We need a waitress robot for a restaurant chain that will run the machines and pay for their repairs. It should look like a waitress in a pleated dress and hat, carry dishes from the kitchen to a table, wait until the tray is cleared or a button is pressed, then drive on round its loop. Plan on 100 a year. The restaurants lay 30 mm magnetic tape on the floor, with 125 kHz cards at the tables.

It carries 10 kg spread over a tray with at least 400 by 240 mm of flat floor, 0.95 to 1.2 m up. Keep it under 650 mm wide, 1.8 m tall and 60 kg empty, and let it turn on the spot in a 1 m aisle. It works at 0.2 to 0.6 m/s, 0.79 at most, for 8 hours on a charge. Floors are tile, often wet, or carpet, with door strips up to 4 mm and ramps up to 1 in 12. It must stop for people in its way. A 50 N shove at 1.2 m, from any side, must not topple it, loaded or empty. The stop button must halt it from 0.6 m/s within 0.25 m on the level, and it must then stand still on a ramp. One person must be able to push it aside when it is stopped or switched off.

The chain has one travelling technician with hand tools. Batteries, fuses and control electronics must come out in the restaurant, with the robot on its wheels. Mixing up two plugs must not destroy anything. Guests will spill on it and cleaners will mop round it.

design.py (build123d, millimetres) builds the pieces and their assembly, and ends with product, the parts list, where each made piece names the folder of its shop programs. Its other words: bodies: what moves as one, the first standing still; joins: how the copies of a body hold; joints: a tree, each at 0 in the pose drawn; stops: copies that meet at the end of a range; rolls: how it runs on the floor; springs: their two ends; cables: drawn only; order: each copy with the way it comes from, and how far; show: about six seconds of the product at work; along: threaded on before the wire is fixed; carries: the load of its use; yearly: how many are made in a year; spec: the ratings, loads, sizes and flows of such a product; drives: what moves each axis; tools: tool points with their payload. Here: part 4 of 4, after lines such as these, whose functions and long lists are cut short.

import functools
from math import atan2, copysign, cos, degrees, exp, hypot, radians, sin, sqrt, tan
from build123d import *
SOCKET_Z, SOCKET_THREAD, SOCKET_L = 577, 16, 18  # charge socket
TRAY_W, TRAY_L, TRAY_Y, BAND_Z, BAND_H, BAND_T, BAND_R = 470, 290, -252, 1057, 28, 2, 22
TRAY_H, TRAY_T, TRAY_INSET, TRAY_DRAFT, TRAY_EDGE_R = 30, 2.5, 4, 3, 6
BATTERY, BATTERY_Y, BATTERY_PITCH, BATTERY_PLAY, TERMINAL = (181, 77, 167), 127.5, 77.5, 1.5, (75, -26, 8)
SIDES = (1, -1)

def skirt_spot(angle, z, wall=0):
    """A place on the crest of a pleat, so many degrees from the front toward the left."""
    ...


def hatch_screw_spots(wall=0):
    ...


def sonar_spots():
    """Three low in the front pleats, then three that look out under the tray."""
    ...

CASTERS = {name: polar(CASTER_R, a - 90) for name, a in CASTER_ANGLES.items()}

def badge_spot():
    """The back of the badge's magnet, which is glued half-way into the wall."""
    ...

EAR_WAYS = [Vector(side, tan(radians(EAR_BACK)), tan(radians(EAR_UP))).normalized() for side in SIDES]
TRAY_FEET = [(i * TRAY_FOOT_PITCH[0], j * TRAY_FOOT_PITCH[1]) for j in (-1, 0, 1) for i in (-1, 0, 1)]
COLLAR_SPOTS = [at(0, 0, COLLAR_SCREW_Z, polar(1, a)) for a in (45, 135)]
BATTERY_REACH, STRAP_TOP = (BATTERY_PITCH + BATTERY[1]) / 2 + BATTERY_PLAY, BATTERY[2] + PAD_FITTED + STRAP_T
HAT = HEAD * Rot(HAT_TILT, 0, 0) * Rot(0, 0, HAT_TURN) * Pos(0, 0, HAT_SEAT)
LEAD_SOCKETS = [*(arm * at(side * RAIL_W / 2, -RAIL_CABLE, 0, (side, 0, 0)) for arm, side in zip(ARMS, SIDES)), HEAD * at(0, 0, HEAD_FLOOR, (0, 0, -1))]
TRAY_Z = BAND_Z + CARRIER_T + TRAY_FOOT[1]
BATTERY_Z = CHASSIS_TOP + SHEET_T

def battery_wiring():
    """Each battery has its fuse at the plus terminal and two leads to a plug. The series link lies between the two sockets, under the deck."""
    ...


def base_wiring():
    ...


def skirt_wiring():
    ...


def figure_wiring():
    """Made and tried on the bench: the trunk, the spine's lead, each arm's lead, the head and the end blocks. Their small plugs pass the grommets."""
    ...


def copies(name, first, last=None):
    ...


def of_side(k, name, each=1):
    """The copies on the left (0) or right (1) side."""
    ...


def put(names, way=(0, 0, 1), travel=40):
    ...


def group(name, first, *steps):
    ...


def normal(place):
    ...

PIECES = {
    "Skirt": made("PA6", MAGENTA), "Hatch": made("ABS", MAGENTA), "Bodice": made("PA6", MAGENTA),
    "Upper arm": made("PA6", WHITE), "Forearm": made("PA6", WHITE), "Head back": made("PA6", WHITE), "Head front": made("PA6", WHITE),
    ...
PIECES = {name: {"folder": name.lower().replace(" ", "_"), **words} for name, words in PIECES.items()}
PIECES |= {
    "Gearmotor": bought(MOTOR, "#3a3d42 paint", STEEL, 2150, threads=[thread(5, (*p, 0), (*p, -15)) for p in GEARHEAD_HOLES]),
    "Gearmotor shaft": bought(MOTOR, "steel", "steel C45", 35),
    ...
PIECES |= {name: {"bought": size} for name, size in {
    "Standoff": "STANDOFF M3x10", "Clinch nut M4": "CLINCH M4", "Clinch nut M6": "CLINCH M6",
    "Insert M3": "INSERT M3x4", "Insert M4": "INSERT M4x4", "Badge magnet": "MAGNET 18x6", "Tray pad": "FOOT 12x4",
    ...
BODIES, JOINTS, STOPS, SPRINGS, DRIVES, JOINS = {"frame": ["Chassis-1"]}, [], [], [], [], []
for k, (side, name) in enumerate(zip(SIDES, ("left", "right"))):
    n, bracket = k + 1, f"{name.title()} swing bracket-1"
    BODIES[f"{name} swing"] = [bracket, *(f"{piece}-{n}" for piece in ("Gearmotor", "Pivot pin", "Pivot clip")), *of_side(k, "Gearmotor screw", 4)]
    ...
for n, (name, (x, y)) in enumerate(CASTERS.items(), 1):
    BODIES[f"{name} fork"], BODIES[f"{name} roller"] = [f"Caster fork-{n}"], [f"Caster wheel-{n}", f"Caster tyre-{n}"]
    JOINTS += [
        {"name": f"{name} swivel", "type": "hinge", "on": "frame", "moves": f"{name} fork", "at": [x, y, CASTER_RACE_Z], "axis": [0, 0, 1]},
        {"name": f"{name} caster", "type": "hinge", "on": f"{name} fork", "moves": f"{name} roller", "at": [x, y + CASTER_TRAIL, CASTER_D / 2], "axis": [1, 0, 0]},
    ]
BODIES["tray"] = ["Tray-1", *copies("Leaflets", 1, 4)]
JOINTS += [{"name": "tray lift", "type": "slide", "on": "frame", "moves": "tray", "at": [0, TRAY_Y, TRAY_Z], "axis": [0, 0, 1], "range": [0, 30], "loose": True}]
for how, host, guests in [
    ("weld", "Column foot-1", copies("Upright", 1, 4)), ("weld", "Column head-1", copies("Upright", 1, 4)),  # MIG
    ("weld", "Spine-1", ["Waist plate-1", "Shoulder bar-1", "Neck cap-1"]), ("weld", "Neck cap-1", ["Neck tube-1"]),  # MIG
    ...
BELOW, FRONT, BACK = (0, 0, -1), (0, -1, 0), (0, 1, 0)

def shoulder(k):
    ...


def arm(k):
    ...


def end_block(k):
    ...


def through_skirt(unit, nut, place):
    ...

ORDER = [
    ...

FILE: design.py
    group("skirt", "Skirt-1",
          *(step for k, place in enumerate(sonar_spots()) for step in through_skirt(f"Sonar-{k + 1}", f"Sonar nut-{k + 1}", place)),
          *through_skirt("Charge socket-1", "Charge socket nut-1", skirt_spot(180, SOCKET_Z)), *(put(f"Insert M4-{k + 1}", normal(spot), 10) for k, spot in enumerate(hatch_screw_spots()))),
    put("@skirt", travel=1000), {"put": ["Skirt plug-1"], "path": [[0, 0, 15], [0, 200, 0]]}, put("Socket cap-1", normal(skirt_spot(180, SOCKET_Z)), 10),
    *(step for k in range(2) for step in (group(f"battery {k + 1}", f"Battery-{k + 1}", put([*of_side(k, "Terminal cover", 2), f"Battery fuse-{k + 1}"], travel=15)),
                                          put(f"@battery {k + 1}", BACK, 260))),
    group("strap", "Battery strap-1", put(copies("Battery pad", 1, 2), BELOW, 10)),
    put("@strap", BACK, 260) | {"turn": {"at": [0, BATTERY_Y - BATTERY_REACH, BATTERY_Z + STRAP_TOP], "axis": [1, 0, 0], "angle": 5}}, put("Strap screw-1", travel=20),
    *({"put": [f"Battery plug-{k + 1}"], "path": [[0, 0, 20], [-side * 20, 0, 0], [0, 150, 0]]} for k, side in enumerate(SIDES)),
    put("Hatch-1", BACK), *(put(f"Hatch {piece}-{k + 1}", normal(spot), 15) for k, spot in enumerate(hatch_screw_spots()) for piece in ("washer", "screw")),
    group("spine", "Waist plate-1", put("Spine-1"), put("Shoulder bar-1", BACK), put("Neck cap-1"), put("Neck tube-1"), put("Grommet-4", travel=15), put("Spine grommet-1", BELOW, 15)),
    put(copies("Waist spacer", 1, 4), travel=15), put("@spine"), put(copies("Waist screw", 1, 4)),
    group("bodice", "Bodice-1", put(copies("Insert M3", 5, 8), BACK, 10), put(["Stop button-1", "Power button-1", "Release button-1"], BACK, 50),
          {"put": ["Stop button nut-1", "Power button nut-1", "Release button nut-1"], "path": [[0, -45, 0], [0, 0, -130]]}, put("Badge magnet-1", normal(badge_spot()), 10)),
    put("@bodice", travel=340), put(copies("Bodice screw", 1, 2)),
    shoulder(0), shoulder(1), put(copies("Shoulder pin", 1, 4), BACK, 110), put(copies("Shoulder screw", 1, 6), BACK, 110), *arm(0), *arm(1),
    put(copies("Board spacer", 1, 4), BACK, 110), put("Chest board-1", BACK, 100), put(copies("Board screw", 19, 22), BACK, 100),
    group("carrier", "Carrier-1", put("Tray band-1"), put(copies("Tray pad", 1, len(TRAY_FEET))), *end_block(0), *end_block(1)),
    {"put": ["@carrier"], "path": [[0, 0, 5], [0, -330, 0]]}, put(copies("Carrier screw", 1, 4)),
    *({"put": [f"Lead plug-{k + 1}"], "path": [[round(12 * v, 3) for v in normal(place)], [0, 0, -40]]} for k, place in enumerate(LEAD_SOCKETS[:2])),
    put(["Screen-1", "Screen glass-1"], BACK), put(copies("Screen screw", 1, 4), BACK, 25),
    group("eyes", "Eye bracket-1", put(copies("Standoff", 15, 18), BACK, 15), put(copies("Clinch nut M4", 9, 10), travel=10), put("Eye board-1", FRONT), put(copies("Board screw", 15, 18), FRONT)),
    *(group(f"ear {k + 1}", f"Ear disc-{k + 1}", put(f"Speaker-{k + 1}", -way, 20)) for k, way in enumerate(EAR_WAYS)),
    group("face", "Head front-1", put(copies("Insert M4", 5, 6), travel=10), put("Insert M4-10", BELOW, 10), put("Visor-1", FRONT)),
    group("head", "Head back-1", put(copies("Insert M4", 7, 8), travel=10), put("Insert M4-9", BELOW, 10), *(put(f"@ear {k + 1}", way, 25) for k, way in enumerate(EAR_WAYS)),
          put("Lead socket-3", BELOW, 15), put("Lead socket nut-1", travel=10),
          {"put": ["@eyes"], "path": [[0, 0, 10], [0, -60, 0]]}, put("Neck collar-1", BELOW), put([*copies("Eye bracket screw", 1, 2), "Head screw-1"], BELOW),
          put("@face", FRONT, 70), put("Head screw-2", BELOW), put("Crown plate-1"), put(copies("Head screw", 3, 6)), put("Lead plug-3", BELOW)),
    put("@head", travel=50), *(put(f"Neck set screw-{k + 1}", normal(spot), 30) for k, spot in enumerate(COLLAR_SPOTS)),

    {"put": ["Scarf-1"], "in_place": "tied"}, put(["Hat-1", "Hat cord-1", "Hat pin-1"], normal(HAT), 60), put(["Badge back-1", "Badge-1", "Badge lens-1"], normal(badge_spot()), 20),
    {"put": ["Tray-1"], "path": [[0, 0, 28], [0, -330, 0]]}, {"put": copies("Leaflets", 1, 4), "path": [[0, 0, 32], [0, -300, 0]]},
]

product = {
    "name": "Restaurant waitress robot", "yearly": 100,
    "pieces": PIECES, "bodies": BODIES, "joins": JOINS, "joints": JOINTS, "stops": STOPS, "springs": SPRINGS, "drives": DRIVES, "order": ORDER,
    "rolls": {"along": [0, -1, 0], "wheels": [["left drive", "Tyre-1"], ["right drive", "Tyre-2"], *([f"{name} caster", f"Caster tyre-{n}"] for n, name in enumerate(CASTERS, 1))]},
    "tools": [{"on": "Tray-1", "at": [0, TRAY_Y, TRAY_Z + TRAY_T], "payload_kg": 10}],
    "carries": [{"on": ["Tray-1"], "newtons": 98}],
    # It only drives ahead, round a loop of tape, at 0.2 to 0.6 m/s (0.63 at most), so its sonars and its guide sensor always lead.
    # The tyres pull with 90 N, 168 N at the peak; 65 kg on carpet take about 36 N to roll, 14 N more to reach full speed in 3 s, and 53 N more on a ramp of 1 in 12.
    # Laden, the front castors mount a step of 4 mm from rest (137 N), and a door strip of 5 mm at the lowest speed.
    # The processor starts and stops it at 1 m/s2 at most, and at half of that after the card that marks a ramp, which it goes down at 0.2 m/s. Laden, the tyres then need a grip of 0.23 to stop on
    # the level, 0.24 to stand on the ramp, and 0.34 to stop going down it.
    # Rails
    #   24 V: two 12 V 22 Ah batteries, each with a fuse of 15 A at its terminal and a plug; the sockets put them in series. Then breaker 10 A, plus and minus blocks
    #   24 V for the drives, 4.8 A rated and 8.8 A for 2 s: the first and the second relay in series, then each driver board (DRV8245, 0.8 W at 4.4 A) and its motor, on 1.5 mm2
    #   24 V for the brakes, 0.4 A: fuse 2 A, the brake relay, then each driver board and its brake; the motors can't feed this rail as they run down
    #   24 V for the logic, 0.9 A: the same fuse 2 A, power button, converter, and the lead by which the main board reads the batteries
    #   29 V from the charger, 3 A: charge socket, blocking diode, fuse 4 A, plus block; the diode keeps the socket's pins dead
    #   12 V, 1.5 A: converter (5 A), fuse 2 A on the main board; from there the screen, eyes, sound, radio, sensors and the three relays' coils
    #   5 V, 0.1 A: regulator on the main board, for its processor and the two encoders
    # Each of these has its own polarised socket and cable on the main board: both driver boards (which report their current), both encoders, three pairs of sonars (a low and a high one, whose outputs share a line),
    # guide sensor, card reader, radio, sound module (which feeds both speakers), screen, eye board, tray (light beam and return buttons), relay coils and stop button.
    # Each rail has its own series there: JST PH for the encoders' 5 V, XH for 12 V, VH for 24 V. Only the relay coils' socket has six poles.
    # The "watch" socket reads the batteries' voltage, the drives' rail and, through a diode, the charge socket's third pin, which the charger's plug ties to minus, so that the
    # processor can block the drives while it is plugged in, or under 22 V. The converter cuts off under 21 V. All leads to the figure pass the two loom plugs; the trunk ends on
    # the chest board, where screen, the three buttons, head and both tray blocks plug in. No button's plug works in another's socket.
    # The first relay charges the drivers' 940 uF through the resistor that bridges the second (0.4 A at most); the second closes 0.3 s later, on a full rail.
    # A rail that stays up with both relays open, or jumps when the first closes, shows a welded contact, and the processor then refuses to start.
    # The stop button lies in series with all three coils: pressing it breaks the drives' rail twice and lets both brakes close, and the logic stays on.
    # The release button feeds the brakes through the brake relay's break contact, from ahead of the power button and the converter. While it is held,
    # a robot that is stopped, switched off or under 21 V rolls with 14 to 36 N. There are no fans.
    "cables": battery_wiring() + base_wiring() + skirt_wiring() + figure_wiring(),
    "show": [{"light": True, "seconds": 0.3}, {"move": {"roll": 750}, "seconds": 2.4}, {"move": {"tray lift": 30}, "seconds": 0.7}, {"move": {"tray lift": 0}, "seconds": 0.7},
             {"move": {"roll": 1350}, "seconds": 2}],
    "spec": {"grams": 49000, "size": [590, None, 1600], "volts": 24, "watts": 60, "run_hours": 8},
}
